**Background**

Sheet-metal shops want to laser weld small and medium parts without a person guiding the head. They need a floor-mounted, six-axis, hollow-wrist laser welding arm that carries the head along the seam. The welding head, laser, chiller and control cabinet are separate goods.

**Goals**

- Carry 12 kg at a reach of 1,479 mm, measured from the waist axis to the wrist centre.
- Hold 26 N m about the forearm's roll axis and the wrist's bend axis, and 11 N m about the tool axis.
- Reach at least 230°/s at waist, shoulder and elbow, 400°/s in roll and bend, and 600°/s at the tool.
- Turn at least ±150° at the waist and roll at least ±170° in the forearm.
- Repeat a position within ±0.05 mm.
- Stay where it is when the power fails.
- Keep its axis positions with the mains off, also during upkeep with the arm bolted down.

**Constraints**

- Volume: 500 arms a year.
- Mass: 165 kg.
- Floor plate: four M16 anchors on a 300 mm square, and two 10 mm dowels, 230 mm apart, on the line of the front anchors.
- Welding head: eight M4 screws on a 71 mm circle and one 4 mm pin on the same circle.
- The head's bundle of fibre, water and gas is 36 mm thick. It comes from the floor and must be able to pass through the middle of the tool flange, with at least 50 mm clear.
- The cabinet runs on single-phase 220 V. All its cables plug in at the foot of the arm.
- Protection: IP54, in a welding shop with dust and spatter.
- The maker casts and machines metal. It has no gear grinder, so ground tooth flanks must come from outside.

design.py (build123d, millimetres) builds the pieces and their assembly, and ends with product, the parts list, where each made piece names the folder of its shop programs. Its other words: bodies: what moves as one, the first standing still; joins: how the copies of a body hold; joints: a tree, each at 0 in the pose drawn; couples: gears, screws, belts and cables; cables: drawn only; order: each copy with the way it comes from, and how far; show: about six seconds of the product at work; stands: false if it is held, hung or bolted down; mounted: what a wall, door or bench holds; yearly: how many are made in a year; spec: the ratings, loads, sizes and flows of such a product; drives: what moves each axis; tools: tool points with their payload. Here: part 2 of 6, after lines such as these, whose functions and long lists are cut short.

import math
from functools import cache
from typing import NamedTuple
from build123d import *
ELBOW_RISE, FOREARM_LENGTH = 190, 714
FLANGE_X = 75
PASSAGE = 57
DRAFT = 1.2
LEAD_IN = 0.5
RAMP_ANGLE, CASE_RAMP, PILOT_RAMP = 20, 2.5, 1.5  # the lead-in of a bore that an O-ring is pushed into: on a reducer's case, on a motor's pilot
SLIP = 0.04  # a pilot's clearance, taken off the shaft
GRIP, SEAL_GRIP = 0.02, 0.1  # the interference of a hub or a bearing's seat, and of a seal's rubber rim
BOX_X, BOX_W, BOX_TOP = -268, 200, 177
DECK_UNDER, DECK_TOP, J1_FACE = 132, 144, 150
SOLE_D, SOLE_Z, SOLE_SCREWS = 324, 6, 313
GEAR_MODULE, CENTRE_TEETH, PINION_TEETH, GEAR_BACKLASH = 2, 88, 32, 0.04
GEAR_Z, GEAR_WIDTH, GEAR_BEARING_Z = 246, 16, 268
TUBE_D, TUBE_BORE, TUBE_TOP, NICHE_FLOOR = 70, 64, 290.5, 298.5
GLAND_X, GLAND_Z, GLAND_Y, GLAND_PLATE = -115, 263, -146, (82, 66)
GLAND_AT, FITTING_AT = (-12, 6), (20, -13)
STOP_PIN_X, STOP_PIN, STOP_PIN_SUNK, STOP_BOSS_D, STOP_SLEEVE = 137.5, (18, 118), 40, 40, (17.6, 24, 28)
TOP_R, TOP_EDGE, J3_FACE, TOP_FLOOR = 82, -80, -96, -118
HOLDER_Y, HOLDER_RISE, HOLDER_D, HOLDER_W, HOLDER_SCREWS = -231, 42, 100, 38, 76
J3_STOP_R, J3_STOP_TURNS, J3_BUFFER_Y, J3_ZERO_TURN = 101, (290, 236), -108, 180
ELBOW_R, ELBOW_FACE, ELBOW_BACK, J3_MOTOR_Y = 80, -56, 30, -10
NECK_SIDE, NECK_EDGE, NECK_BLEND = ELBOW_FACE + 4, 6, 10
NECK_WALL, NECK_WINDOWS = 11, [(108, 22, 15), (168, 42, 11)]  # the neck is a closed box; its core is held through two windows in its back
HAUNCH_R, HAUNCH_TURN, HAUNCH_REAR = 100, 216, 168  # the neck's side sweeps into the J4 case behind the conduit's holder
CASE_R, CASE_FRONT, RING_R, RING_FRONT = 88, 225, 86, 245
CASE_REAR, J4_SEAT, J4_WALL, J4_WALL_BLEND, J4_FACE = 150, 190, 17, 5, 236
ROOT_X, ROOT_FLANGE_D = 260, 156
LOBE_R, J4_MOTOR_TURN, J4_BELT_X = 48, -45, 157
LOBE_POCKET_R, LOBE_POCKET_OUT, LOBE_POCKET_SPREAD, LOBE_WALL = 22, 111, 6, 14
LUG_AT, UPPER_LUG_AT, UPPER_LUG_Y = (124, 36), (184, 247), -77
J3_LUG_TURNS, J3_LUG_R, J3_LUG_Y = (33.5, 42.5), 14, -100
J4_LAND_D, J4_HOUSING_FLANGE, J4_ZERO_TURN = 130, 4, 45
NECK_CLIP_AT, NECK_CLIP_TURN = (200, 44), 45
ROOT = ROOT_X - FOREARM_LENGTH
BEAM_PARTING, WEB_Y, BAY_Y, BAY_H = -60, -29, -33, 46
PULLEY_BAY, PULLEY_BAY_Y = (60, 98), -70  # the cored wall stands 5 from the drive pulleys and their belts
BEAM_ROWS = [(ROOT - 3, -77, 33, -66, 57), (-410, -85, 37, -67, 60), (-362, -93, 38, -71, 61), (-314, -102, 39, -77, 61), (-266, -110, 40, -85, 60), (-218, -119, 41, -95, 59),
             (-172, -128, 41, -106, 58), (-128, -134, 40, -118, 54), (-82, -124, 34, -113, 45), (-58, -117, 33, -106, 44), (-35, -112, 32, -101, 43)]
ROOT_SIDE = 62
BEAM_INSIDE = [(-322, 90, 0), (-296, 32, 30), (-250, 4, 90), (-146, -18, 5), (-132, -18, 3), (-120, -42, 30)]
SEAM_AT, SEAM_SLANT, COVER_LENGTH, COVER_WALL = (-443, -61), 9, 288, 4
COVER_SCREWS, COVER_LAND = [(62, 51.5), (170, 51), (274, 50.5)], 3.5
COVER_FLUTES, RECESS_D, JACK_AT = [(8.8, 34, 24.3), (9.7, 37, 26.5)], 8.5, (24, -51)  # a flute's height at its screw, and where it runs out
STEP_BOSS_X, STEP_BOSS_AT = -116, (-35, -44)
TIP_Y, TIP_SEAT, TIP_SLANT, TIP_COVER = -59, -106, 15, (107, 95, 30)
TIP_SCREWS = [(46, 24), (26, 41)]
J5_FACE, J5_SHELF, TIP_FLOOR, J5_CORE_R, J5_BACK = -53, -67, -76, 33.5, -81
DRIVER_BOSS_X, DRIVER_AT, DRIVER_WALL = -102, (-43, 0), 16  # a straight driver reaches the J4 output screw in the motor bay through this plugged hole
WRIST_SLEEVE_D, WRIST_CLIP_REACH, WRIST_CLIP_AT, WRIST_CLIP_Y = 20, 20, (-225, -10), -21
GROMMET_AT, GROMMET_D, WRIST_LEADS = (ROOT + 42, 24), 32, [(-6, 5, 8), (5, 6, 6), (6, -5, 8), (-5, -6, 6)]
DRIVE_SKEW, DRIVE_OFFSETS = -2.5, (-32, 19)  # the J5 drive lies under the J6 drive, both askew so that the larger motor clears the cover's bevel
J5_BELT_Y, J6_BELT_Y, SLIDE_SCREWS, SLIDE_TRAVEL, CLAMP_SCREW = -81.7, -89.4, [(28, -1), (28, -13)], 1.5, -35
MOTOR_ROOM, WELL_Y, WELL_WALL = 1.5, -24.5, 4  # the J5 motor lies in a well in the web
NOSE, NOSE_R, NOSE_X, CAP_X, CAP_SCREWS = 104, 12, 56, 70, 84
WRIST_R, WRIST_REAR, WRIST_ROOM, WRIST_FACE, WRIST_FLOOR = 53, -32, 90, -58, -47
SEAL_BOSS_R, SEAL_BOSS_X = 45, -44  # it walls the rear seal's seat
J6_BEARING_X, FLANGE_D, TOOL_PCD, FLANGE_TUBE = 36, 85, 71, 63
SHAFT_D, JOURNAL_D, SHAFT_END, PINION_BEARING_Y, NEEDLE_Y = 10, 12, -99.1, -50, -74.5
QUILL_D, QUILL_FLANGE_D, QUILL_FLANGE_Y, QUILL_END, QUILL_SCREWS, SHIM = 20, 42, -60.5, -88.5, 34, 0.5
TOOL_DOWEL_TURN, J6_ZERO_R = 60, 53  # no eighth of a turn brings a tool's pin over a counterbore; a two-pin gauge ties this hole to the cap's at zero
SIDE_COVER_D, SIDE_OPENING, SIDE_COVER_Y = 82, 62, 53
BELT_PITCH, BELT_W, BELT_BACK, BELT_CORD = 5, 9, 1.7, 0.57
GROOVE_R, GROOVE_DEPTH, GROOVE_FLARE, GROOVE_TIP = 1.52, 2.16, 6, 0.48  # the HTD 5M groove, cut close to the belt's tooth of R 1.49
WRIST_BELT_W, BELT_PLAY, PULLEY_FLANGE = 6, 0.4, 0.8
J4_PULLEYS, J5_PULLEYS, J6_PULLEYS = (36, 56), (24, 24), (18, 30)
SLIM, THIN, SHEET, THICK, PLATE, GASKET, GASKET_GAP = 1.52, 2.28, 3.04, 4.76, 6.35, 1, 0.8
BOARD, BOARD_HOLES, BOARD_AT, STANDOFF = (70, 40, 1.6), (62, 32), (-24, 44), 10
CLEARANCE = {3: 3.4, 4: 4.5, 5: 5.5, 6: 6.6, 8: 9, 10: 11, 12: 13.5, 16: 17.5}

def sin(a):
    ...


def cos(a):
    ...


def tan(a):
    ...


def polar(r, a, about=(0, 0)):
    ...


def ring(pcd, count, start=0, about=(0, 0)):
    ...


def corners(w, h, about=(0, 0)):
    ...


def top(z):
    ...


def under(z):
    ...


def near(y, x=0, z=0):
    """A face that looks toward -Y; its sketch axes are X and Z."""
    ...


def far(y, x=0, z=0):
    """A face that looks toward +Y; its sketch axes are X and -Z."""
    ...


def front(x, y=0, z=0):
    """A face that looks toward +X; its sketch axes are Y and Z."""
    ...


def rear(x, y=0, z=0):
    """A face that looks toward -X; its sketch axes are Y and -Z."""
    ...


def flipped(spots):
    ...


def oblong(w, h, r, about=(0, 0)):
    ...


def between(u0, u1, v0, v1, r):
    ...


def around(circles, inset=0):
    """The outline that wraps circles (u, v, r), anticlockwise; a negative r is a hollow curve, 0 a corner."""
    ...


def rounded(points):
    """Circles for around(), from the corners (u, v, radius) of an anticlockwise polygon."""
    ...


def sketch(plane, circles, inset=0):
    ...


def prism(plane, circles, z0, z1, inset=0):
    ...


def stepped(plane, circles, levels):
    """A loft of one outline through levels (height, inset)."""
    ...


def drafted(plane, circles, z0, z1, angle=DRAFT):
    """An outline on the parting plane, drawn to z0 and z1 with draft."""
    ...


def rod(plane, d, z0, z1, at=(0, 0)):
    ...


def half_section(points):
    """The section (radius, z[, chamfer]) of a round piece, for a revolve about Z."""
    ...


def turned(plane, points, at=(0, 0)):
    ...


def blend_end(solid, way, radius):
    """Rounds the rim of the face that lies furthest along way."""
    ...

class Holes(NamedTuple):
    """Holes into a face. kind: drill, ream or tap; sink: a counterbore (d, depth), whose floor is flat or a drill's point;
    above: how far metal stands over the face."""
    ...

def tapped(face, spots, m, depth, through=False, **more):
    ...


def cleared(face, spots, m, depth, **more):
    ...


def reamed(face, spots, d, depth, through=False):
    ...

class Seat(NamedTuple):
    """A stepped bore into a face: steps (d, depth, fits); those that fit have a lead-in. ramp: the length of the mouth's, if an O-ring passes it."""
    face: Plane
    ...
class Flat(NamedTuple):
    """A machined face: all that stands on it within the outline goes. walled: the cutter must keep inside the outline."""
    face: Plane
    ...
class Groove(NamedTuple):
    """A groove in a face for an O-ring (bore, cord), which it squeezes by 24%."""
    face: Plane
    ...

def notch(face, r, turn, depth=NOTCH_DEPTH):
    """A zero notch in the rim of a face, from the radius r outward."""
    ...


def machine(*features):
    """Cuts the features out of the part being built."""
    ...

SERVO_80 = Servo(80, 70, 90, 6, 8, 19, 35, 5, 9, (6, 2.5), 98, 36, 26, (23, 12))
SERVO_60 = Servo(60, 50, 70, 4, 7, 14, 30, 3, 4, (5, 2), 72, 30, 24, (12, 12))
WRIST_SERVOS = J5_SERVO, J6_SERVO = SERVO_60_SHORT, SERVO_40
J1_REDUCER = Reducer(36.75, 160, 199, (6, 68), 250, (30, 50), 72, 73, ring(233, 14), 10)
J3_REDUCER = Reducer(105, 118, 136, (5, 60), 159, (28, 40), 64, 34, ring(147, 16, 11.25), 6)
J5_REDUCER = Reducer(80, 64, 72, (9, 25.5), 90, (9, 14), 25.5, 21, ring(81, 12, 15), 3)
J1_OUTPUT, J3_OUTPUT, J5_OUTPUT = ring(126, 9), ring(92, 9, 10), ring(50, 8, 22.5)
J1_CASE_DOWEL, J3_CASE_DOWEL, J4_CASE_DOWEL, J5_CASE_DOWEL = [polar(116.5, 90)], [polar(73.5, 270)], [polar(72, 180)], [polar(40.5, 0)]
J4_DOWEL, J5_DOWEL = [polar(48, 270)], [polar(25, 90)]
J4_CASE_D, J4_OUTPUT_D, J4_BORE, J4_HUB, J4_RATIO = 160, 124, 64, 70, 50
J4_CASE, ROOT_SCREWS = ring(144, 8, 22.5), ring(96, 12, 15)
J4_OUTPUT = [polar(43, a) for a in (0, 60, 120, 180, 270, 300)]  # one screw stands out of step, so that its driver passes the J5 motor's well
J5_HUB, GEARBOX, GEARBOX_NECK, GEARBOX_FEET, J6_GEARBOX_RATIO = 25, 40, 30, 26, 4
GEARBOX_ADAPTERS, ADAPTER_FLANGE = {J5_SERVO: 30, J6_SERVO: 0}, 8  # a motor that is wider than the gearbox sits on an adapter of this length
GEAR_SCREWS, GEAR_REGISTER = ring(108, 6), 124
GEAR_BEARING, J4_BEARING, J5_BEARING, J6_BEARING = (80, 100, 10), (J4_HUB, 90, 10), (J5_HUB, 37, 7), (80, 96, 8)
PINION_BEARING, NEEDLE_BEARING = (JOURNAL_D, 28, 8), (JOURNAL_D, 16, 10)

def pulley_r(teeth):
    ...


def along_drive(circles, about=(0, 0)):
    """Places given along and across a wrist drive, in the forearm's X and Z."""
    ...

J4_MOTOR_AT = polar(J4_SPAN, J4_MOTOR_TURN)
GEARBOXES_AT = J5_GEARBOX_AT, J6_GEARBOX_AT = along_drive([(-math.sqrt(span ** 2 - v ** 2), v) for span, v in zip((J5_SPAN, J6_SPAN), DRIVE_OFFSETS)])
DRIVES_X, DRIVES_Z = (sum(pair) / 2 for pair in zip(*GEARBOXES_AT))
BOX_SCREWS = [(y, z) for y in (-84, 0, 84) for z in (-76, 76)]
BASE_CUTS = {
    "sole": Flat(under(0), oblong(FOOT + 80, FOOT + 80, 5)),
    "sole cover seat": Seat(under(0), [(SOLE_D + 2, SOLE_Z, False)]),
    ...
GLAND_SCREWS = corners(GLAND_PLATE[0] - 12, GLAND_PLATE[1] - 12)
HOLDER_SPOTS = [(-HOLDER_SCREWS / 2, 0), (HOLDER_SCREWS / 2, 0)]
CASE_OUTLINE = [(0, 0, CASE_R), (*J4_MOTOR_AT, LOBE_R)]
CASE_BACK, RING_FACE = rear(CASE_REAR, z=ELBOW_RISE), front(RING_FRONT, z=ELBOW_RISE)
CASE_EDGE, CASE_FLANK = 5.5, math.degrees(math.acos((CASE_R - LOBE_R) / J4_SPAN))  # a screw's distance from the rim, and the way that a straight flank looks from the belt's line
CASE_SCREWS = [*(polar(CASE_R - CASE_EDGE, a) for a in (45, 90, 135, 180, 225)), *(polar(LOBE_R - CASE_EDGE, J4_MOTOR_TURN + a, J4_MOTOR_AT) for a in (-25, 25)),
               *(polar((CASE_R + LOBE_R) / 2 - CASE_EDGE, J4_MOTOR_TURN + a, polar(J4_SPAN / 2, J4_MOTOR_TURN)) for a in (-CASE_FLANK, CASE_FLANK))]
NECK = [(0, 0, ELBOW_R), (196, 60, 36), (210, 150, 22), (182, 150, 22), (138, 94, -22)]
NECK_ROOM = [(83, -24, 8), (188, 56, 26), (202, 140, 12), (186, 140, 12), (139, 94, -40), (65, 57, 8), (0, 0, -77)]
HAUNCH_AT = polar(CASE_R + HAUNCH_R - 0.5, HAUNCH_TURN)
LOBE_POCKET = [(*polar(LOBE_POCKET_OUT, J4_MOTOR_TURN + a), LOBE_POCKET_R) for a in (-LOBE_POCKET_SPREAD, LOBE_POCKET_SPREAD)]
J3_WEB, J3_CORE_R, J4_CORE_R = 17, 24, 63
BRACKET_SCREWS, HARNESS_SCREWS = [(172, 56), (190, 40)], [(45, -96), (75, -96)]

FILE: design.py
ELBOW_CUTS = {
    "J3 flange face": Flat(near(ELBOW_FACE), [(0, 0, ELBOW_R + 4)], walled=True),
    "bracket pad": Flat(near(ELBOW_FACE), between(148, 230, 10, 90, 10), walled=True),
    "J3 case seat": Seat(near(ELBOW_FACE), [(J3_REDUCER.case, 21, True)], ramp=CASE_RAMP),
    "J3 case screw holes": tapped(near(ELBOW_FACE), J3_REDUCER.spots, 6, 15),
    "J3 case dowel hole": reamed(near(ELBOW_FACE), J3_CASE_DOWEL, 6, 10),
    "J3 zero notch": notch(near(ELBOW_FACE), TOP_R - 7, J3_ZERO_TURN),
    "bracket screw holes": tapped(near(ELBOW_FACE), BRACKET_SCREWS, 5, 10),
    "lug hole": tapped(near(ELBOW_FACE - 16), [LUG_AT], 10, 20, sink=(19, 1.5)),
    "upper lug hole": tapped(near(UPPER_LUG_Y - 2), [UPPER_LUG_AT], 10, 17, sink=(19, 2)),
    "neck side hole": tapped(near(NECK_SIDE), [(146, 16)], 5, 6),
    "clip screw hole": tapped(far(ELBOW_BACK), flipped([NECK_CLIP_AT]), 5, NECK_WALL + 1, True),
    "J3 motor face": Flat(far(J3_MOTOR_Y), [(0, 0, 60)], walled=True),
    "J3 motor seat": Seat(far(J3_MOTOR_Y), [(SERVO_80.pilot, J3_WEB, True)], ramp=PILOT_RAMP),
    "J3 motor screw holes": tapped(far(J3_MOTOR_Y), ring(SERVO_80.pcd, 4, 45), 6, 12),
    "J3 vent hole": tapped(far(J3_MOTOR_Y), [(-50, 0)], 10, J3_WEB, True, pitch=1),
    "ring face": Flat(RING_FACE, [(0, 0, RING_R + 40)]),
    "J4 case seat": Seat(RING_FACE, [(J4_CASE_D, RING_FRONT - J4_SEAT, True)], ramp=CASE_RAMP),
    "J4 zero notch": notch(RING_FACE, RING_R - 3, J4_ZERO_TURN),
    "harness pad": Flat(front(CASE_FRONT, z=ELBOW_RISE), between(22, 100, -130, -84, 10), walled=True),
    "harness screw holes": tapped(front(CASE_FRONT, z=ELBOW_RISE), HARNESS_SCREWS, 5, 8),
    "lobe hole": tapped(front(CASE_FRONT, z=ELBOW_RISE), [(94, -98)], 5, 8),
    "neck front hole": tapped(front(CASE_FRONT - 1), [(-8, 92)], 5, 6),
    "rear face": Flat(CASE_BACK, flipped([(u, v, r + 1) for u, v, r in CASE_OUTLINE]), walled=True),
    "J4 case screw holes": cleared(rear(J4_SEAT - J4_WALL, z=ELBOW_RISE), J4_CASE, 5, J4_WALL, sink=(10, 0.5)),
    "J4 case dowel hole": reamed(front(J4_SEAT, z=ELBOW_RISE), J4_CASE_DOWEL, 5, 8),
    "rear screw holes": tapped(CASE_BACK, flipped(CASE_SCREWS), 4, 9),
}


@cache
def elbow_casting():
    """The outer form, with its machining stock."""
    axis = front(0, z=ELBOW_RISE)
    with BuildPart() as elbow:
        neck = stepped(near(0), NECK, [(-ELBOW_BACK, 0), (-NECK_SIDE, (ELBOW_BACK - NECK_SIDE) * tan(DRAFT))])
        add(blend_end(blend_end(neck, (0, -1, 0), NECK_EDGE), (0, 1, 0), NECK_EDGE))
        add(prism(axis, CASE_OUTLINE, CASE_REAR - 3, RING_FRONT + NECK_BLEND))
        fillet(elbow.edges(Select.NEW), NECK_BLEND)
        haunch = prism(axis, [(0, 0, 0), (*HAUNCH_AT, 0), (0, HAUNCH_AT[1], 0)], CASE_REAR, CASE_FRONT) - rod(axis, 2 * HAUNCH_R, 0, RING_FRONT, HAUNCH_AT)
        add(haunch & drafted(near(0), between(HAUNCH_REAR, RING_FRONT, 0, ELBOW_RISE, 3), 0, CASE_R))
        split(bisect_by=front(CASE_FRONT - 1), keep=Keep.BOTTOM)
        fillet(elbow.faces().filter_by(Plane.YZ).sort_by(Axis.X)[-1].edges(), 1.5)
        add(prism(axis, CASE_OUTLINE, -ELBOW_R, 105, -9.5), mode=Mode.SUBTRACT)  # a flat on the drum lets the cutter's holder past to the rear face
        add([rod(axis, 2 * RING_R, CASE_FRONT - 5, RING_FRONT + 3), prism(axis, [(*at, 8) for at in HARNESS_SCREWS], CASE_FRONT - 5, CASE_FRONT + 2)])
        add(drafted(near(ELBOW_FACE + 12), [(0, 0, ELBOW_R - 1.7)], 0, 15))
        add(drafted(near(ELBOW_FACE + 8), [(*at, 13) for at in BRACKET_SCREWS], 0, 11, 5))
        add(drafted(near(ELBOW_FACE + 8), [(*LUG_AT, 15)], 0, 24, 5))
        add(drafted(near(UPPER_LUG_Y + 28), [(*UPPER_LUG_AT, 12)], 0, 30, 3) - rod(axis, 2 * CASE_R - 4, 0, 300))
        add(drafted(near(0), [(*polar(J3_STOP_R, a), J3_LUG_R) for a in J3_LUG_TURNS], 0, -J3_LUG_Y))  # stop lug
        add(turned(near(0), [(0, J3_WEB - J3_MOTOR_Y), (58, J3_WEB - J3_MOTOR_Y), (62, 32), (64, 38), (65, 62), (0, 62)]), mode=Mode.SUBTRACT)
    return elbow.part


@cache
def elbow_room():
    """The cored hollows: reducer well, belt case, neck and motor well."""
    axis = front(0, z=ELBOW_RISE)
    with BuildPart() as case:
        add(blend_end(prism(axis, CASE_OUTLINE, CASE_REAR - 6, J4_SEAT - J4_WALL, 7), (1, 0, 0), J4_WALL_BLEND))
        add(prism(axis, LOBE_POCKET, CASE_REAR, CASE_FRONT - LOBE_WALL))
        add([rod(axis, 11, CASE_REAR - 7, CASE_FRONT, at) for at in CASE_SCREWS], mode=Mode.SUBTRACT)
        add(turned(axis, [(0, CASE_REAR), (J4_CORE_R, CASE_REAR), (J4_CORE_R, J4_SEAT + 3), (J4_CASE_D / 2 - 3, J4_SEAT + 3), (J4_CASE_D / 2 - 3, RING_FRONT + 6), (0, RING_FRONT + 6)]))
    with BuildPart() as neck:
        add(prism(near(0), NECK_ROOM, NECK_WALL - ELBOW_BACK, -NECK_SIDE - NECK_WALL - 1))
        fillet(neck.edges().filter_by(Axis.Y, reverse=True), NECK_EDGE)
        add(prism(axis, CASE_OUTLINE, 100, 300, -2), mode=Mode.SUBTRACT)
        fillet(neck.edges(Select.NEW), NECK_EDGE - 1)
        add([drafted(far(ELBOW_BACK + 3), flipped([window]), -NECK_WALL - 6, 0) for window in NECK_WINDOWS])
    with BuildPart() as room:
        add([case.part, neck.part])
        add(turned(near(0), [(0, 30), (J3_CORE_R, 30), (J3_CORE_R, 7), (62, 7), (67, 2), (70, -ELBOW_BACK - 3), (0, -ELBOW_BACK - 3)]))
    return room.part


def make_elbow_housing():
    with BuildPart() as elbow:
        add(elbow_casting())
        add(elbow_room(), mode=Mode.SUBTRACT)
        machine(*ELBOW_CUTS.values())
    return elbow.part


# ================================================================ forearm and its cover
SEAM = Plane((*SEAM_AT, 0), (cos(SEAM_SLANT), -sin(SEAM_SLANT), 0), (-sin(SEAM_SLANT), -cos(SEAM_SLANT), 0))
TIP_FACE = Plane((0, TIP_SEAT, 0), (cos(TIP_SLANT), sin(TIP_SLANT), 0), (sin(TIP_SLANT), -cos(TIP_SLANT), 0))
COVER_SEAT = SEAM.offset(-GASKET_GAP)
COVER_SPOTS = [(u, side * v) for u, v in COVER_SCREWS for side in (-1, 1)]
TIP_SPOTS = [p for u, v in TIP_SCREWS for p in corners(2 * u, 2 * v)]
SLIDE_SPOTS = [p for at in GEARBOXES_AT for p in along_drive(SLIDE_SCREWS, at)]
CLAMP_SPOTS = along_drive([(CLAMP_SCREW, 0)], (DRIVES_X, DRIVES_Z))
DRIVE_SEATS = [near(BAY_Y, *at).location * Rot(0, 0, DRIVE_SKEW) for at in GEARBOXES_AT]
MOTOR_PADS = [*((DRIVES_X + u, side * (BAY_H - 8.5), 8) for u, side in ((-50, -1), (29.5, -1), (29.5, 1))), *along_drive([(20, 13, 8), (-55, 13, 8)], J6_GEARBOX_AT)]
FOREARM_CUTS = {
    "root face": Flat(rear(ROOT), oblong(260, 220, 5)),
    "root bore": Seat(rear(ROOT), [(J4_BORE, 17, True)]),
    "root screw holes": tapped(rear(ROOT), ROOT_SCREWS, 5, 11),
    "head holes": Holes(rear(ROOT), flipped(J4_OUTPUT), 14, 20),  # the heads of the J4 output screws stand in them, on the forearm flange
    "root dowel hole": reamed(rear(ROOT), J4_DOWEL, 5, 9),
    "tip face": Flat(far(TIP_Y), between(-84, 110, -100, 100, 10), walled=True),
    "J5 case seat": Seat(far(TIP_Y), [(J5_REDUCER.flange, TIP_Y - J5_SHELF, True), (J5_REDUCER.case + 1, TIP_Y - J5_BACK + 1, False)], ramp=CASE_RAMP),
    "J5 case screw holes": tapped(far(J5_SHELF), J5_REDUCER.spots, 3, 8),
    "J5 case dowel hole": reamed(far(J5_SHELF), J5_CASE_DOWEL, 3, 6),
    "J5 zero notch": notch(far(TIP_Y), WRIST_R - 4.5, -90),
    "motor pads": Flat(near(BAY_Y), MOTOR_PADS, 3, True),
    "slide screw holes": tapped(near(BAY_Y), SLIDE_SPOTS, 4, 11, True),
    "clamp screw hole": tapped(near(BAY_Y), CLAMP_SPOTS, 4, 11, True),
    "cover seat": Flat(COVER_SEAT, between(0, COVER_LENGTH, -90, 90, 10), 45, True),
    "cover screw holes": tapped(COVER_SEAT, COVER_SPOTS, 4, 9),
    "tip seat": Flat(TIP_FACE, oblong(150, 150, 5), 20),
    "tip screw holes": tapped(TIP_FACE, TIP_SPOTS, 3, 7),
    "drain": tapped(under(-60), [(-264, 54)], 6, 15, True, sink=(20, 1), above=1, point=True),  # the recess is drilled, not milled flat
    "bracket holes": tapped(under(-55), [(-150, 76), (-150, 40)], 6, 7, above=3),
    "step boss hole": tapped(front(STEP_BOSS_X), [STEP_BOSS_AT], 6, 10),
    "driver hole": tapped(front(DRIVER_BOSS_X), [DRIVER_AT], 12, DRIVER_WALL, True, pitch=1.5),
    "clip pad": Flat(far(WRIST_CLIP_Y), [(*flipped([WRIST_CLIP_AT])[0], 14)], 4),
    "clip screw hole": tapped(far(WRIST_CLIP_Y), flipped([WRIST_CLIP_AT]), 5, 8),
}


def beam_section(x, face, flat, shoulder, half, wall=0):
    """The beam across X: a flat outer face, a broad bevel, drafted top and bottom, and a round back."""
    back, edge = half - (ROOT_SIDE - BEAM_PARTING) * tan(DRAFT), half - (BEAM_PARTING - shoulder) * tan(2)
    upper = [(ROOT_SIDE, back - wall, back * 0.7), (BEAM_PARTING, half - wall, 0), (shoulder + wall * 0.4, edge - wall, 4.5), (face + wall, flat - wall * 0.4, 4.5)]
    points = [(Vector(x, y, z), blend) for y, z, blend in upper + flipped(upper)[::-1]]
    bends = []
    for (a, _), (p, blend), (b, _) in zip(points[-1:] + points, points, points[1:] + points[:1]):
        into, out = (a - p).normalized() * blend, (b - p).normalized() * blend
        bends.append([p + into, p + into * 0.45, p + out * 0.45, p + out] if blend else [p])
    edges = []
    for bend, following in zip(bends, bends[1:] + bends[:1]):
        if len(bend) > 1:
            edges.append(Edge.make_bezier(*bend))
        edges.append(Edge.make_line(bend[-1], following[0]))
    return Wire(edges)

@cache
def beam_skin(wall=0):
    return Solid.make_loft([beam_section(*row, wall) for row in BEAM_ROWS])


@cache
def forearm_casting():
    """The outer form, with its machining stock."""
    with BuildPart() as forearm:
        add(beam_skin())
        add(prism(top(0), rounded([*BEAM_INSIDE, (-88, TIP_Y + 2.5, 20), (90, TIP_Y + 2.5, 0), (90, 90, 0)]), -80, 80), mode=Mode.SUBTRACT)
        boss = prism(front(0), [(*STEP_BOSS_AT, 7), (STEP_BOSS_AT[0] - 14, STEP_BOSS_AT[1], 7.3)], STEP_BOSS_X - 16, STEP_BOSS_X + 1)
        add(boss & drafted(far(BEAM_PARTING), between(-150, STEP_BOSS_X + 0.5, 0, 70, 2), 0, 40))
        boss = prism(front(0), [(*DRIVER_AT, 12.5), (BEAM_PARTING, DRIVER_AT[1], 13)], DRIVER_BOSS_X - 36, DRIVER_BOSS_X + 1)
        add(boss & drafted(far(BEAM_PARTING), between(-150, DRIVER_BOSS_X + 0.2, -30, 30, 2), 0, 40, 1))
        w, h, r = TIP_COVER
        tip = [(TIP_Y + 2.5, oblong(109.8, 103.8, 37)), (BEAM_PARTING, oblong(110, 104, 37)), (-128, oblong(w - 3, h, r + 2))]
        add(Solid.make_loft([near(y) * around(outline) for y, outline in tip], ruled=True).cut(prism(TIP_FACE, oblong(200, 200, 5), 2.5, 60)))
        add(stepped(SEAM, between(3, COVER_LENGTH - 3, -90, 90, 5), [(2.5, 0), (52.5, -2)]) & stepped(near(BEAM_PARTING), between(-470, -169, -99, 99, 5), [(-10, 0.3), (90, -2.7)]), mode=Mode.SUBTRACT)
    return forearm.part


def gearbox_flange(servo):
    """The face that a wrist gearbox's motor sits on."""
    return front(-GEARBOX / 2 - GEARBOX_NECK - GEARBOX_ADAPTERS[servo], z=-GEARBOX / 2)


J5_MOTOR_FACE, J6_MOTOR_FACE = (Plane(seat * Pos(0, 0, SHEET + GEARBOX) * gearbox_flange(servo).location) for seat, servo in zip(DRIVE_SEATS, WRIST_SERVOS))
END_ROOM = MOTOR_ROOM + SLIDE_TRAVEL


def j5_well(below=0):
    """The outline round the J5 motor and its adapter's flange; below: how far it runs on downward."""
    half = J5_SERVO.side / 2 + MOTOR_ROOM
    return along_drive(between(-J5_SERVO.body - J5_SERVO.brake - END_ROOM, ADAPTER_FLANGE + END_ROOM, -half - below, half, 3), (J5_MOTOR_FACE.origin.X, J5_MOTOR_FACE.origin.Z))


def encoder_room(face, servo, wall=0):
    r, end = servo.side * 0.44 + MOTOR_ROOM + wall, -servo.body - servo.brake - servo.encoder - END_ROOM - 2 * wall
    return turned(face, [(0, end), (r, end, 1 + wall), (r, -servo.body), (0, -servo.body)])


def j6_recess():
    """The J6 motor slides sideways into it, under the cover's seat."""
    half, flat = J6_SERVO.side / 2 + MOTOR_ROOM, 13
    outline = rounded([(half, -flat, 3), (half, flat, 3), (flat, half, 3), (0, half, 3), (0, -half, 3), (flat, -half, 3)])
    return prism(J6_MOTOR_FACE, outline, -J6_SERVO.body - J6_SERVO.brake - END_ROOM, -J6_SERVO.flange)


@cache
def forearm_room():
    """The cored hollows: cable channel, motor bay, belt tunnel and tip."""
    with BuildPart() as channel:
        rows = [(ROOT + 16, 52.5), (-400, 54), (-300, 54), (-190, 51), (-112, 44)]
        back = [[(ROOT_SIDE - 6 - 32, -h + 35, 32), (ROOT_SIDE - 6 - 32, h - 35, 32), (WEB_Y + 8, h - 9, 8), (WEB_Y + 8, 9 - h, 8)] for _, h in rows]
        loft([sketch(front(x), outline) for (x, _), outline in zip(rows, back)], ruled=True)
        add([rod(near(WEB_Y), 10, -6.5, 1, at) for at in SLIDE_SPOTS + CLAMP_SPOTS], mode=Mode.SUBTRACT)
        add(drafted(far(WEB_Y - 1), flipped([(*WRIST_CLIP_AT, 9)]), 0, WRIST_CLIP_Y + 3 - WEB_Y, 3), mode=Mode.SUBTRACT)
        add(stepped(near(WELL_Y + WELL_WALL), j5_well(12), [(0, -2), (9, -9)]), mode=Mode.SUBTRACT)
        fillet(channel.edges(Select.NEW), 3)
        add(encoder_room(J5_MOTOR_FACE, J5_SERVO, WELL_WALL), mode=Mode.SUBTRACT)
        add(rod(front(0), J4_BORE - 6, ROOT - 6, ROOT + 20))
    with BuildPart() as bay:
        add([prism(near(0), between(ROOT + 20, -170, -BAY_H, BAY_H, 8), 0.5 - BAY_Y, 112), prism(near(0, DRIVES_X), oblong(*PULLEY_BAY, 8), -PULLEY_BAY_Y, 112)])
        add([prism(near(0), MOTOR_PADS, 0.5 - BAY_Y, 112, -0.5), blend_end(prism(near(0), j5_well(), -WELL_Y, 112), (0, 1, 0), 2)])
        add([j6_recess(), encoder_room(J5_MOTOR_FACE, J5_SERVO), encoder_room(J6_MOTOR_FACE, J6_SERVO)])
        add(prism(SEAM, oblong(900, 200, 5), 6, 90), mode=Mode.SUBTRACT)
        add(prism(near(0), MOTOR_PADS, 30, 2.5 - BAY_Y, 2.5), mode=Mode.SUBTRACT)
        add(rod(near(0, *GROMMET_AT), GROMMET_D, -WEB_Y - 4, 2 - BAY_Y))
        tunnel = [(-176, -40, -100, 46), (-154, -40, -101, 43.5), (-147, -41, -120, 43), (-130, -47, -124, 41.5), (-85, -67, -117, 37), (-48, TIP_FLOOR, -108, 34), (-20, TIP_FLOOR - 1, -103, 32)]  # it keeps 4 from the belts
        loft([sketch(front(x), between(y0, y1, -h, h, 7)) for x, y1, y0, h in tunnel], ruled=True)
        add(prism(front(0), [(*DRIVER_AT, 7), (BEAM_PARTING, DRIVER_AT[1], 7)], tunnel[0][0], DRIVER_BOSS_X - DRIVER_WALL))
        add(prism(near(0), oblong(80, 70, 24), -TIP_FLOOR + 0.5, 126))
        add(rod(near(0), 2 * J5_CORE_R, -TIP_Y - 5, 80))
    return Part() + [channel.part, bay.part]


def make_forearm():
    with BuildPart() as forearm:
        add(forearm_casting())
        add(forearm_room(), mode=Mode.SUBTRACT)
        machine(*FOREARM_CUTS.values())
    return forearm.part


COVER_CUTS = {
    "joint face": Flat(under(0), between(-40, COVER_LENGTH + 40, -100, 100, 5)),
    "screw recesses": cleared(top(COVER_LAND), COVER_SPOTS, 4, COVER_LAND, sink=(RECESS_D, 0), above=30),
    "jacking hole": tapped(under(0), flipped([JACK_AT]), 4, 11, True),
}


def cover_flutes(wall=0):
    """They lead down the bevel to the four rear screws."""
    ends = [(Vector(u, side * v, low), Vector(u, side * inner, high)) for (u, v), (low, inner, high) in zip(COVER_SCREWS, COVER_FLUTES) for side in (-1, 1)]
    return [Solid.make_cylinder(RECESS_D / 2 - 0.25 + wall, (b - a).length + wall, Plane(a, z_dir=b - a)) for a, b in ends]


@cache
def cover_casting():
    """The outer form in the frame of its joint face, with stock on that face."""
    with BuildPart() as cover:
        add(beam_skin().moved(SEAM.location.inverse()))
        add(drafted(top(-2), between(0.4, COVER_LENGTH - 0.4, -90, 90, 5), 0, 50, 1), mode=Mode.INTERSECT)
        add(cover_flutes(), mode=Mode.SUBTRACT)
    return cover.part


@cache
def cover_room():
    with BuildPart() as hollow:
        add(beam_skin(COVER_WALL).moved(SEAM.location.inverse()))
        add(drafted(top(-3), between(5, COVER_LENGTH - 5, -90, 90, 5), 0, 50, 2), mode=Mode.INTERSECT)
        add([stepped(top(0), [(u, v, 7.5), (u, v * 1.4, 7.5)], [(-4, 0.5), (40, -1)]) for u, v in (*COVER_SPOTS, JACK_AT)], mode=Mode.SUBTRACT)
        add(cover_flutes(COVER_WALL), mode=Mode.SUBTRACT)
    return hollow.part


def make_forearm_cover():
    with BuildPart() as cover:
        add(cover_casting())
        add(cover_room(), mode=Mode.SUBTRACT)
        machine(*COVER_CUTS.values())
    return cover.part


# ================================================================ wrist body
CAP_SPOTS, SIDE_SPOTS = corners(CAP_SCREWS, CAP_SCREWS), ring(SIDE_COVER_D - 9, 6, 30)
SIDE_FACE = far(SIDE_COVER_Y)
WRIST_CUTS = {
    "joint face": Flat(near(WRIST_FACE), [(0, 0, 90)]),
    "J5 zero notch": notch(near(WRIST_FACE), WRIST_R - 5.5, 90, 5),
    "side face": Flat(SIDE_FACE, [(0, 0, 90)]),
    "side opening": Seat(SIDE_FACE, [(SIDE_OPENING, 24, False)]),
    "side screw holes": tapped(SIDE_FACE, SIDE_SPOTS, 3, 6),
    "screw floor": Seat(far(WRIST_FLOOR + 16), [(SIDE_OPENING - 3, 16, False)]),
    "output seat": Seat(near(WRIST_FACE), [(J5_REDUCER.output, J5_FACE - WRIST_FACE, True), (QUILL_FLANGE_D, PINION_BEARING_Y - WRIST_FACE, True), (PINION_BEARING[1] - 4, 14, False)]),
    "J5 output holes": cleared(near(J5_FACE), J5_OUTPUT, 4, WRIST_FLOOR - J5_FACE),
    "J5 dowel hole": reamed(near(J5_FACE), J5_DOWEL, 3, WRIST_FLOOR - J5_FACE, True),
    "quill screw holes": cleared(near(PINION_BEARING_Y), ring(QUILL_SCREWS, 6), 3, WRIST_FLOOR - PINION_BEARING_Y),
    "J5 seal groove": Groove(near(J5_FACE), (58, 1.5), 2.381),
    "nose face": Flat(front(NOSE_X), oblong(180, 180, 5)),
    "J6 bearing seat": Seat(front(NOSE_X), [(96, NOSE_X - J6_BEARING_X, True)]),
    "rear seal seat": Seat(front(WRIST_REAR), [(75, 7, True), (FLANGE_TUBE + 2, WRIST_R + WRIST_REAR + 2, False)]),
    "cap screw holes": tapped(front(NOSE_X), CAP_SPOTS, 4, 12),
    "grease hole": tapped(top(NOSE / 2 - 1), [(4, 12)], 6, 10, True, above=1),
    "vent hole": tapped(under(1 - NOSE / 2), [(4, -12)], 6, 10, True, above=1),
}


@cache
def wrist_casting():
    """The outer form, with its machining stock."""
    half = NOSE / 2
    with BuildPart() as wrist:
        add(prism(front(0), rounded([(half - 1, 1 - half, NOSE_R), (half - 1, half - 1, NOSE_R), (0, half, 0), (1 - half, half - 1, NOSE_R), (1 - half, 1 - half, NOSE_R), (0, -half, 0)]), -70, NOSE_X + 3))
        add(drafted(near(0), [(0, 0, WRIST_R + 0.4), (90, -45, 9), (90, 45, 9)], -60, 60, 1), mode=Mode.INTERSECT)
        add(drafted(near(-20), [(0, 0, half - 0.6)], 0, -WRIST_FACE - 17.5, 1))
        add(turned(front(0), [(0, SEAL_BOSS_X - 2), (SEAL_BOSS_R, SEAL_BOSS_X, 2), (SEAL_BOSS_R, 0), (0, 0)]))
        add(drafted(far(half - 4), [(0, 0, SIDE_COVER_D / 2 + 0.5)], 0, 7.5, 3))
        add([stepped(side, [(NOSE_X - 9, z, 3.5), (NOSE_X + 9, z, 3.5)], [(0, 0), (6, -2)]) for side in (near(4.5 - half), far(half - 4.5)) for z in (-33, 33)], mode=Mode.SUBTRACT)
    return wrist.part


@cache
def wrist_room():
    r = WRIST_ROOM / 2
    return turned(front(0), [(0, -WRIST_R - 4), (29, -WRIST_R - 4), (29, WRIST_REAR), (r - 6, WRIST_REAR), (r, WRIST_REAR + 16), (r, NOSE_X + 6), (0, NOSE_X + 6)])


def make_wrist_body():
    with BuildPart() as wrist:
        add(wrist_casting())
        add(wrist_room(), mode=Mode.SUBTRACT)
        machine(*WRIST_CUTS.values())
    return wrist.part


# ================================================================ gears, shafts, tubes and flanges
def involute(module, teeth, r, backlash):
    """Half a tooth's angle at radius r."""
    base, roll = module * teeth / 2 * cos(20), lambda a: math.tan(a) - a
    return math.degrees((math.pi / 2 - backlash / module) / teeth + roll(math.radians(20)) - roll(math.acos(min(base / r, 1))))


def spur_outline(teeth):
    pitch = GEAR_MODULE * teeth / 2
    radii = (pitch - 1.25 * GEAR_MODULE, pitch, pitch + GEAR_MODULE)
    flanks = [[polar(r, 360 * k / teeth + side * involute(GEAR_MODULE, teeth, r, GEAR_BACKLASH)) for r in radii[::-side]] for k in range(teeth) for side in (-1, 1)]
    return Face(Wire([edge for a, b in zip(flanks, flanks[1:] + flanks[:1]) for edge in (Edge.make_three_point_arc(*a), Edge.make_line(a[-1], b[0]))]))


def keyway(width, reach, z0, z1):
    return Solid.make_box(reach, width, z1 - z0, Plane((0, -width / 2, z0)))


CENTRE_GEAR = [(36, 2), (GEAR_REGISTER / 2, 2), (GEAR_REGISTER / 2, 0, 0.5), (90, 0), (90, GEAR_WIDTH), (76, GEAR_WIDTH), (76, 10), (43, 10), (43, GEAR_BEARING_Z - GEAR_Z),
               (40, GEAR_BEARING_Z - GEAR_Z), (40, GEAR_BEARING_Z - GEAR_Z + 10, 0.5), (36, GEAR_BEARING_Z - GEAR_Z + 10)]
CENTRE_GEAR_HOLES = cleared(top(10), GEAR_SCREWS, 5, 8)


def make_centre_gear():
    with BuildPart() as gear:
        revolve(half_section(CENTRE_GEAR), Axis.Z)
        fillet(gear.edges().filter_by(GeomType.CIRCLE).filter_by_position(Axis.Z, CENTRE_GEAR[6][1] - 0.1, CENTRE_GEAR[6][1] + 0.1), 0.75)
        extrude(spur_outline(CENTRE_TEETH), 40, mode=Mode.INTERSECT)
        machine(CENTRE_GEAR_HOLES)
    return gear.part


PINION_LENGTH, PINION_WIDTH, PINION_KEYWAY = 46, 19, (8, 14.3)  # DIN 6885
PINION = [(11, 0, 0.5), (20, 0, 1), (20, PINION_LENGTH - PINION_WIDTH), (34, PINION_LENGTH - PINION_WIDTH), (34, PINION_LENGTH), (11, PINION_LENGTH)]


def make_j1_pinion():
    with BuildPart() as pinion:
        revolve(half_section(PINION), Axis.Z)
        extrude(spur_outline(PINION_TEETH), PINION_LENGTH, mode=Mode.INTERSECT)
        add(keyway(*PINION_KEYWAY, 0, PINION_LENGTH), mode=Mode.SUBTRACT)
    return pinion.part


TUBE_FOOT_R, TUBE_LENGTH, TUBE_GROOVE, TUBE_RING = J1_REDUCER.bore / 2 - SLIP / 2, TUBE_TOP - J1_FACE + 3, (8, 10.65), (69, 2)
J1_TUBE = [(TUBE_BORE / 2, 0, 1), (41 - SLIP / 2, 0, 0.5), (41 - SLIP / 2, 2.9), (TUBE_FOOT_R, 2.9), (TUBE_FOOT_R, TUBE_GROOVE[0]), *((TUBE_FOOT_R - 1.55, z) for z in TUBE_GROOVE),
           (TUBE_FOOT_R, TUBE_GROOVE[1]), (TUBE_FOOT_R, 16, 0.8), (TUBE_D / 2, 16), (TUBE_D / 2, TUBE_LENGTH, 1), (TUBE_BORE / 2, TUBE_LENGTH, 1)]


def make_j1_cable_tube():
    with BuildPart() as tube:
        revolve(half_section(J1_TUBE), Axis.Z)
    return tube.part


J1_STOP_PIN = [(0, 0), (STOP_PIN[0] / 2 + GRIP, 0, 1), (STOP_PIN[0] / 2 + GRIP, STOP_PIN[1], 1), (0, STOP_PIN[1])]


def make_stop_pin():
    with BuildPart() as pin:
        revolve(half_section(J1_STOP_PIN), Axis.Z)
    return pin.part


J4_TUBE_FLANGE, J4_TUBE_D, J4_TUBE_LENGTH, J4_TUBE_SCREWS = (84, 4), PASSAGE + 4, 110, ring(73, 4)
J4_TUBE_X = CASE_REAR - 2 * PLATE - 3 * GASKET_GAP - J4_TUBE_FLANGE[1]
J4_TUBE_RING, J4_TUBE_GLAND = (J4_TUBE_D, 2.5), (J4_TUBE_D + 4.3, 3.3)  # this O-ring turns on the tube's nose and shuts the belt case off from the passage
J4_TUBE = [(PASSAGE / 2, 0, 1), (J4_TUBE_FLANGE[0] / 2, 0, 0.5), (J4_TUBE_FLANGE[0] / 2, J4_TUBE_FLANGE[1]), (J4_TUBE_D / 2, J4_TUBE_FLANGE[1]), (J4_TUBE_D / 2, J4_TUBE_LENGTH - CASE_RAMP),
           (J4_TUBE_D / 2 - CASE_RAMP * tan(RAMP_ANGLE), J4_TUBE_LENGTH), (PASSAGE / 2, J4_TUBE_LENGTH, 0.5)]
J4_TUBE_HOLES = cleared(under(0), J4_TUBE_SCREWS, 4, J4_TUBE_FLANGE[1])


def make_j4_cable_tube():
    with BuildPart() as tube:
        revolve(half_section(J4_TUBE), Axis.Z)
        machine(J4_TUBE_HOLES)
    return tube.part


ROOT_DEPTH = ROOT_X - J4_FACE
ROOT_FLANGE = [(J4_TUBE_GLAND[0] / 2, 0, 0.3), (J4_OUTPUT_D / 2, 0), (J4_OUTPUT_D / 2, -3, 0.5), (J4_LAND_D / 2, -3, 1), (J4_LAND_D / 2, 11), (ROOT_FLANGE_D / 2, 11, 0.5), (ROOT_FLANGE_D / 2, ROOT_DEPTH, 3),
               (J4_BORE / 2 - SLIP, ROOT_DEPTH), (J4_BORE / 2 - SLIP, ROOT_DEPTH + 5, 0.5), (PASSAGE / 2, ROOT_DEPTH + 5, 1), (PASSAGE / 2, 9), (J4_TUBE_D / 2 + 0.4, 7),
               (J4_TUBE_D / 2 + 0.4, J4_TUBE_GLAND[1]), (J4_TUBE_GLAND[0] / 2, J4_TUBE_GLAND[1])]
ROOT_FLANGE_CUTS = {  # it is screwed to the forearm from behind, and then to the reducer's output face from the front
    "root screw holes": cleared(under(0), ROOT_SCREWS, 5, ROOT_DEPTH, sink=(9.5, 9)),
    "output screw holes": cleared(top(ROOT_DEPTH), J4_OUTPUT, 8, ROOT_DEPTH),
    "dowel hole": reamed(top(ROOT_DEPTH), flipped(J4_DOWEL), 5, ROOT_DEPTH, True),
    "J4 zero notch": notch(top(ROOT_DEPTH), ROOT_FLANGE_D / 2 - 3.5, J4_ZERO_TURN, ROOT_DEPTH - 10.5),
}


def make_forearm_flange():
    with BuildPart() as flange:
        revolve(half_section(ROOT_FLANGE), Axis.Z)
        machine(*ROOT_FLANGE_CUTS.values())
    return flange.part


# Each strain wave reducer is closed behind by a housing with two bearings, which centre its wave generator and take the belt's pull; at its speed their seals must not rub.
# Heights are depths from the reducer's output face
J4_CASE_END = J4_FACE - J4_SEAT - J4_HOUSING_FLANGE
J4_BEARINGS_END = J4_FACE - J4_BELT_X - BELT_W - BELT_PLAY / 2 - PULLEY_FLANGE - SHIM
J4_BEARINGS_AT = [J4_BEARINGS_END - k * J4_BEARING[2] for k in (2, 1)]
J4_SPIGOT_R, J4_FLANGE_R = J4_OUTPUT_D / 2 + 0.03, J4_CASE_D / 2 - 0.2
J4_SEAT_R, J5_SEAT_R, NEEDLE_SEAT_R = ((size[1] - GRIP) / 2 for size in (J4_BEARING, J5_BEARING, NEEDLE_BEARING))  # N7
J4_HOUSING = [(42, J4_CASE_END - 1.5), (J4_SPIGOT_R, J4_CASE_END - 1.5, 0.5), (J4_SPIGOT_R, J4_CASE_END), (J4_FLANGE_R, J4_CASE_END), (J4_FLANGE_R, J4_FACE - J4_SEAT, 0.5), (52, J4_FACE - J4_SEAT),
              (52, J4_BEARINGS_END, 0.5), (J4_SEAT_R, J4_BEARINGS_END, 0.5), (J4_SEAT_R, J4_BEARINGS_AT[0]), (42, J4_BEARINGS_AT[0])]
J4_HOUSING_CUTS = {
    "screw holes": cleared(top(J4_FACE - J4_SEAT), J4_CASE, 5, J4_HOUSING_FLANGE),
    "dowel hole": reamed(top(J4_FACE - J4_SEAT), J4_CASE_DOWEL, 5, J4_HOUSING_FLANGE, True),
}
J5_BEARINGS_END, J5_SPIGOT_D, J5_HOUSING_SCREWS, COUNTERSINK = J5_FACE - J5_BACK, 44, ring(62, 6), 6.8
J5_BEARINGS_AT = [J5_BEARINGS_END - k * J5_BEARING[2] for k in (2, 1)]
J5_HOUSING = [(16.5, J5_BEARINGS_AT[0] - 1.5), (J5_SPIGOT_D / 2 - SLIP / 2, J5_BEARINGS_AT[0] - 1.5, 0.5), (J5_SPIGOT_D / 2 - SLIP / 2, J5_REDUCER.length), (J5_REDUCER.case / 2, J5_REDUCER.length),
              (J5_REDUCER.case / 2, J5_BEARINGS_END), (J5_SEAT_R, J5_BEARINGS_END, 0.3), (J5_SEAT_R, J5_BEARINGS_AT[0]), (16.5, J5_BEARINGS_AT[0])]


def make_j4_bearing_housing():
    with BuildPart() as housing:
        revolve(half_section(J4_HOUSING), Axis.Z)
        machine(*J4_HOUSING_CUTS.values())
    return housing.part


def make_j5_bearing_housing():
    with BuildPart() as housing:
        revolve(half_section(J5_HOUSING), Axis.Z)
        with Locations(top(J5_BEARINGS_END)):
            with Locations(*J5_HOUSING_SCREWS):
                CounterSinkHole(CLEARANCE[3] / 2, COUNTERSINK / 2, 4, 90)
    return housing.part


TOOL_FLANGE = [(PASSAGE / 2, -44, 1), (FLANGE_TUBE / 2 - SLIP / 2, -44, 1), (FLANGE_TUBE / 2 - SLIP / 2, J6_BEARING_X + 0.2), (40, J6_BEARING_X + 0.2, 0.5), (40, J6_BEARING_X + 8),
               (FLANGE_D / 2, J6_BEARING_X + 8, 0.5), (FLANGE_D / 2, FLANGE_X, 0.5), (PASSAGE / 2, FLANGE_X, 1)]
TOOL_FLANGE_CUTS = {
    "tool holes": tapped(top(FLANGE_X), ring(TOOL_PCD, 8), 4, 8),
    "tool dowel hole": reamed(top(FLANGE_X), [polar(TOOL_PCD / 2, TOOL_DOWEL_TURN)], 4, 6),
    "gear screw holes": cleared(top(FLANGE_X), ring(TOOL_PCD, 4, 22.5), 4, FLANGE_X - J6_BEARING_X, sink=(7.5, 24)),
}


def make_tool_flange():
    with BuildPart() as flange:
        revolve(half_section(TOOL_FLANGE), Axis.Z)
        machine(*TOOL_FLANGE_CUTS.values())
    return flange.part


# The quill stands on the wrist body and reaches through the J5 wave generator without touching it. It holds both bearings of the bevel pinion's shaft; its stem is hardened and ground for the lip seal
QUILL_FLANGE, QUILL_LENGTH, NEEDLE_SEAT = (PINION_BEARING_Y - y for y in (QUILL_FLANGE_Y, QUILL_END, NEEDLE_Y))
QUILL = [(PINION_BEARING[1] / 2, 0, 0.3), (QUILL_FLANGE_D / 2 - SLIP / 2, 0, 0.5), (QUILL_FLANGE_D / 2 - SLIP / 2, QUILL_FLANGE), (QUILL_D / 2, QUILL_FLANGE), (QUILL_D / 2, QUILL_LENGTH, 0.8),
         (NEEDLE_SEAT_R, QUILL_LENGTH, 0.3), (NEEDLE_SEAT_R, NEEDLE_SEAT), (JOURNAL_D / 2 + 0.5, NEEDLE_SEAT), (JOURNAL_D / 2 + 0.5, PINION_BEARING[2] + 1.5),
         (7.5, PINION_BEARING[2] + 1.5), (10, PINION_BEARING[2] + 0.4), (10, PINION_BEARING[2]), (PINION_BEARING[1] / 2, PINION_BEARING[2])]
QUILL_HOLES = tapped(under(0), ring(QUILL_SCREWS, 6), 3, 8)


def make_j6_quill():
    with BuildPart() as quill:
        revolve(half_section(QUILL), Axis.Z)
        machine(QUILL_HOLES)
    return quill.part


CAP_SEAT = NOSE_X + GASKET_GAP  # the spigot clamps the bearing's outer ring, and so sets the gasket's squeeze
CAP_SPIGOT, CAP_SPIGOT_D, CAP_H, CAP_OUTLINE = CAP_SEAT - J6_BEARING_X - 8, 96 - SLIP, CAP_X - CAP_SEAT, oblong(NOSE - 1, NOSE - 1, NOSE_R)
CAP_CUTS = {
    "seal seat": Seat(top(CAP_H), [(95, 6, True), (89, CAP_H + CAP_SPIGOT + 1, False)]),
    "screw holes": cleared(top(CAP_H), CAP_SPOTS, 4, CAP_H, sink=(8, 4.5)),
    "J6 zero hole": reamed(top(CAP_H), [polar(J6_ZERO_R, TOOL_DOWEL_TURN)], 4, 6),
}


def make_nose_cap():
    with BuildPart() as cap:
        extrude(sketch(Plane.XY, CAP_OUTLINE), CAP_H)
        chamfer(cap.faces().sort_by(Axis.Z)[-1].edges(), 1)
        with BuildSketch():
            Circle(CAP_SPIGOT_D / 2)
        extrude(amount=-CAP_SPIGOT)
        chamfer(cap.faces().sort_by(Axis.Z)[0].edges(), LEAD_IN)
        machine(*CAP_CUTS.values())
    return cap.part


# ================================================================ pulleys
class Pulley(NamedTuple):
    """The flange lies on z = 0. key: width and reach of the keyway; hub: its length under the flange; clamped: an end screw draws it against a shoulder;
    grip: its interference on the shaft."""
    teeth: int
    bore: float
    key: tuple
    belt: float = BELT_W
    hub: float = 0
    clamped: bool = False
    grip: float = 0

    @property
    def width(self):
        return self.belt + BELT_PLAY

    @property
    def section(self):
        r, end, bore = pulley_r(self.teeth), PULLEY_FLANGE + self.width, (self.bore - self.grip) / 2
        hub = [(self.bore, -self.hub), (self.bore, 0)] if self.hub else []
        return [(bore, -self.hub, 0.3), *hub, (r + 2, 0), (r + 2, PULLEY_FLANGE), (r, PULLEY_FLANGE), (r, end, 0.4), (bore, end, 0.3)]

    @property
    def groove_r(self):
        return pulley_r(self.teeth) - GROOVE_DEPTH + GROOVE_R

    @property
    def groove(self):
        """The outline of the groove on +X: a round root, two flared flanks and the rounded tips of the teeth beside it."""
        r = pulley_r(self.teeth)
        turn = GROOVE_FLARE + math.degrees(math.asin((GROOVE_R + GROOVE_TIP - self.groove_r * sin(GROOVE_FLARE)) / (r - GROOVE_TIP)))
        side = [(*polar(r + 0.03, turn + math.degrees(0.25 / r)), 0), (*polar(r - GROOVE_TIP, turn), -GROOVE_TIP)]
        return [(r + 1, 0, 0), *side, (self.groove_r, 0, GROOVE_R), *flipped(side)[::-1]]

    @property
    def set_screw(self):
        """A radial M3 through the groove a quarter turn from the key, on the pulleys that carry only a motor's torque."""
        turn, r = 360 * round(self.teeth / 4) / self.teeth, pulley_r(self.teeth) - GROOVE_DEPTH + 1
        face = Plane((*polar(r, turn), PULLEY_FLANGE + self.width / 2), (0, 0, 1), (*polar(1, turn), 0))
        return None if self.clamped else tapped(face, [(0, 0)], 3, r - self.bore / 2 + 0.3, True)

J4_DRIVE_PULLEY, J4_PULLEY = Pulley(J4_PULLEYS[0], SERVO_60.shaft, (5, 9.3)), Pulley(J4_PULLEYS[1], J4_HUB, (6, 37.7))
WRIST_DRIVE_PULLEY, J5_PULLEY = Pulley(J5_PULLEYS[0], SHAFT_D, (3, 6.4), WRIST_BELT_W), Pulley(J5_PULLEYS[1], J5_HUB, (3, 13.7), WRIST_BELT_W)
J6_DRIVE_PULLEY, J6_PULLEY = Pulley(J6_PULLEYS[0], SHAFT_D, (3, 6.4), WRIST_BELT_W, 10, True), Pulley(J6_PULLEYS[1], SHAFT_D, (3, 6.4), WRIST_BELT_W, 3, True, GRIP)


def toothed_pulley(size):
    with BuildPart() as pulley:
        revolve(half_section(size.section), Axis.Z)
        with BuildSketch(top(PULLEY_FLANGE)):
            with PolarLocations(0, size.teeth):
                add(Face(around(size.groove)))
        extrude(amount=size.width, mode=Mode.SUBTRACT)
        add(keyway(*size.key, -size.hub, 20), mode=Mode.SUBTRACT)
        if size.set_screw:
            machine(size.set_screw)
    return pulley.part


def make_j4_drive_pulley():
    return toothed_pulley(J4_DRIVE_PULLEY)


def make_j4_pulley():
    return toothed_pulley(J4_PULLEY)


def make_wrist_drive_pulley():
    return toothed_pulley(WRIST_DRIVE_PULLEY)


def make_j5_pulley():
    return toothed_pulley(J5_PULLEY)


def make_j6_drive_pulley():
    return toothed_pulley(J6_DRIVE_PULLEY)


def make_j6_pulley():
    return toothed_pulley(J6_PULLEY)


# ================================================================ plates, covers, gaskets and brackets
class Blank(NamedTuple):
    """A flat piece on z = 0: its outline, the windows cut with it, and the holes drilled afterwards."""
    thickness: float
    outline: list
    windows: list
    drilled: tuple = ()


def holes(spots, d):
    return [[(u, v, d / 2)] for u, v in spots]


def slots(spots, d, back, forth):
    return [[(u - back, v, d / 2), (u + forth, v, d / 2)] for u, v in spots]


def flat_piece(blank):
    with BuildPart() as plate:
        with BuildSketch():
            add(sketch(Plane.XY, blank.outline))
            add([sketch(Plane.XY, window) for window in blank.windows], mode=Mode.SUBTRACT)
        extrude(amount=blank.thickness)
        if blank.drilled:
            machine(*blank.drilled)
    return plate.part


SOCKET_SPOTS, SOCKET_SCREWS, SOCKET_FLANGE, SOCKET_WINDOW = [(-50, -26), (50, -26)], (32, 83), (43, 93, 4), (35, 65, 3)  # size 10B bulkhead housings
SOCKET_LEVERS, LEVER_GRIP = 57, (52, 16)  # across the locking levers, and their grips when they lie open
USER_SOCKET_AT, AIR_PORT_AT, DRAIN_PORT_AT, PLATE_STUD_AT, BATTERY_AT, BATTERY_SCREWS = (0, -48), (0, -17), (0, 10), (-50, 15), (46, 37), 46
BOARD_SPOTS, BATTERY_SPOTS = corners(*BOARD_HOLES, BOARD_AT), [(BATTERY_AT[0], BATTERY_AT[1] + v * BATTERY_SCREWS / 2) for v in (-1, 1)]
BOX_PLATE = oblong(BOX_W - 6, BOX_TOP - 9, 8)
CONNECTOR_PLATE = Blank(THICK, BOX_PLATE, [*holes(BOX_SCREWS, 5.5), *(oblong(*SOCKET_WINDOW, at) for at in SOCKET_SPOTS), *holes([USER_SOCKET_AT], 20.3), *holes([AIR_PORT_AT, DRAIN_PORT_AT], 12.3)],
                        (tapped(top(THICK), [p for at in SOCKET_SPOTS for p in corners(*SOCKET_SCREWS, at)], 4, THICK, True), Holes(top(THICK), BATTERY_SPOTS, 3, THICK),
                         Holes(top(THICK), BOARD_SPOTS, 4.2, THICK), Holes(top(THICK), [PLATE_STUD_AT], 6, THICK)))
BOX_GASKET = Blank(GASKET, BOX_PLATE, [*holes(BOX_SCREWS, 5.5), oblong(BOX_W - 48, BOX_TOP - 40, 10)])
SOLE_SPOTS = BASE_CUTS["sole screw holes"].spots
SOLE_COVER = Blank(THIN, [(0, 0, SOLE_D / 2)], holes(SOLE_SPOTS, 4.5))
SOLE_GASKET = Blank(GASKET, SOLE_COVER.outline, [*SOLE_COVER.windows, *holes([(0, 0)], SOLE_D - 25)])
BAY_WIDE = 52  # between the cover's screws the gasket leaves this room for the drives
BAY_EDGE = [(9, BAY_H, 8), *(p for (a, _), (b, _) in zip(COVER_SCREWS, COVER_SCREWS[1:]) for p in ((a + 4, BAY_H, 3), (a + 7, BAY_WIDE, 3), (b - 7, BAY_WIDE, 3), (b - 4, BAY_H, 3))),
            (COVER_LENGTH - 12, BAY_H, 3)]
COVER_GASKET = Blank(GASKET, [(3.5, -55, 3), (COVER_LENGTH - 3.5, -52, 3), (COVER_LENGTH - 3.5, 52, 3), (3.5, 55, 3)], [*holes(COVER_SPOTS, 4.5), rounded(flipped(BAY_EDGE) + BAY_EDGE[::-1])])
NOSE_GASKET = Blank(GASKET, oblong(NOSE - 2, NOSE - 2, NOSE_R), [*holes(CAP_SPOTS, 4.5), *holes([(0, 0)], 96)])
MOTOR_CLAMP = Blank(PLATE, oblong(16, 60, 3), [], (cleared(top(PLATE), [(0, 0)], 4, PLATE),))  # it holds both gearboxes down against their belts
GLAND_BLANK = Blank(SHEET, oblong(*GLAND_PLATE, 4), [*holes(GLAND_SCREWS, 4.5), *holes([GLAND_AT], 25.3), *holes([FITTING_AT], 12.3)])
ZERO_BLOCK = Blank(PLATE, rounded([(-7, -15, 1), (7, -15, 1), (7, -7, 1), (13, -7, 1), (13, 7, 1), (-13, 7, 1), (-13, -7, 1), (-7, -7, 1)]), [],
                   (cleared(top(PLATE), BASE_CUTS["zero screw holes"].spots, 3, PLATE),))
HOLDER_PLATE = Blank(SHEET, oblong(HOLDER_D + 4, HOLDER_W + 2, 3), holes(HOLDER_SPOTS, 6.6))
TIP_BLANK = Blank(THIN, oblong(*TIP_COVER), holes(TIP_SPOTS, 3.4))
TIP_GASKET = Blank(GASKET, oblong(*TIP_COVER), [*holes(TIP_SPOTS, 3.4), oblong(84, 71, 25)])
SIDE_BLANK = Blank(THIN, [(0, 0, SIDE_COVER_D / 2)], holes(SIDE_SPOTS, 3.4))
SIDE_GASKET = Blank(GASKET, [(0, 0, SIDE_COVER_D / 2 + 1)], [*holes(SIDE_SPOTS, 3.4), *holes([(0, 0)], SIDE_OPENING)])
J4_SLOTS, J4_SLACK, J4_TAKE_UP = [(-22, -43), (4, -39), (4, 39), (-22, 43)], 5, 1.5  # the motor slides in so far to take the belt, and out to tension it


def along_belt(circles, about=(0, 0)):
    """Places given along and across the J4 belt, in the rear plate's axes."""
    return [(*polar(math.hypot(u, v), J4_MOTOR_TURN + math.degrees(math.atan2(v, u)), about), *r) for u, v, *r in circles]


J4_SLIDE_SPOTS = along_belt(J4_SLOTS, J4_MOTOR_AT)
J4_SHAFT_SLOT = along_belt([(-J4_SLACK, 0, 11), (J4_TAKE_UP, 0, 11)], J4_MOTOR_AT)  # only the shaft passes; its pulley goes on from inside
BELT_WINDOW, BELT_COVER_SCREWS = along_belt([(0, 0, 62), (40, -42, 8), (40, 42, 8)]), along_belt([*(polar(68, a) for a in (112, 180, 248)), (36, -57), (36, 57)])
J4_REAR_PLATE = Blank(PLATE, CASE_OUTLINE, [BELT_WINDOW, J4_SHAFT_SLOT], (cleared(top(PLATE), CASE_SCREWS, 4, PLATE), tapped(top(PLATE), BELT_COVER_SCREWS + J4_SLIDE_SPOTS, 4, PLATE, True)))
J4_BELT_COVER = Blank(PLATE, along_belt([(0, 0, 75), (44, -51, 10), (44, 51, 10)]), holes([(0, 0)], J4_TUBE_D + 0.3),
                      (cleared(top(PLATE), BELT_COVER_SCREWS, 4, PLATE), tapped(top(PLATE), J4_TUBE_SCREWS, 4, PLATE, True)))  # it goes on once the belt is seated and tensioned
J4_MOTOR_PLATE = Blank(PLATE, [(-23, -43, 8.5), (8, -39, 8), (25, -25, 6), (29, 0, 7.5), (25, 25, 6), (8, 39, 8), (-23, 43, 8.5), (-30, 0, 7)], [*holes([(0, 0)], SERVO_60.pilot + 0.3), *slots(J4_SLOTS, 4.5, J4_TAKE_UP, J4_SLACK)],
                       (tapped(top(PLATE), ring(SERVO_60.pcd, 4, 45), 4, PLATE, True),))
J4_PLATE_GASKET = Blank(GASKET, CASE_OUTLINE, [*holes(CASE_SCREWS, 4.5), [(u, v, r - 2 * CASE_EDGE) for u, v, r in CASE_OUTLINE]])
J4_COVER_GASKET = Blank(GASKET, J4_BELT_COVER.outline, [*holes(BELT_COVER_SCREWS, 4.5), BELT_WINDOW])
J4_TUBE_GASKET = Blank(GASKET, [(0, 0, J4_TUBE_FLANGE[0] / 2)], [*holes(J4_TUBE_SCREWS, 4.5), *holes([(0, 0)], J4_TUBE_D + 0.3)])
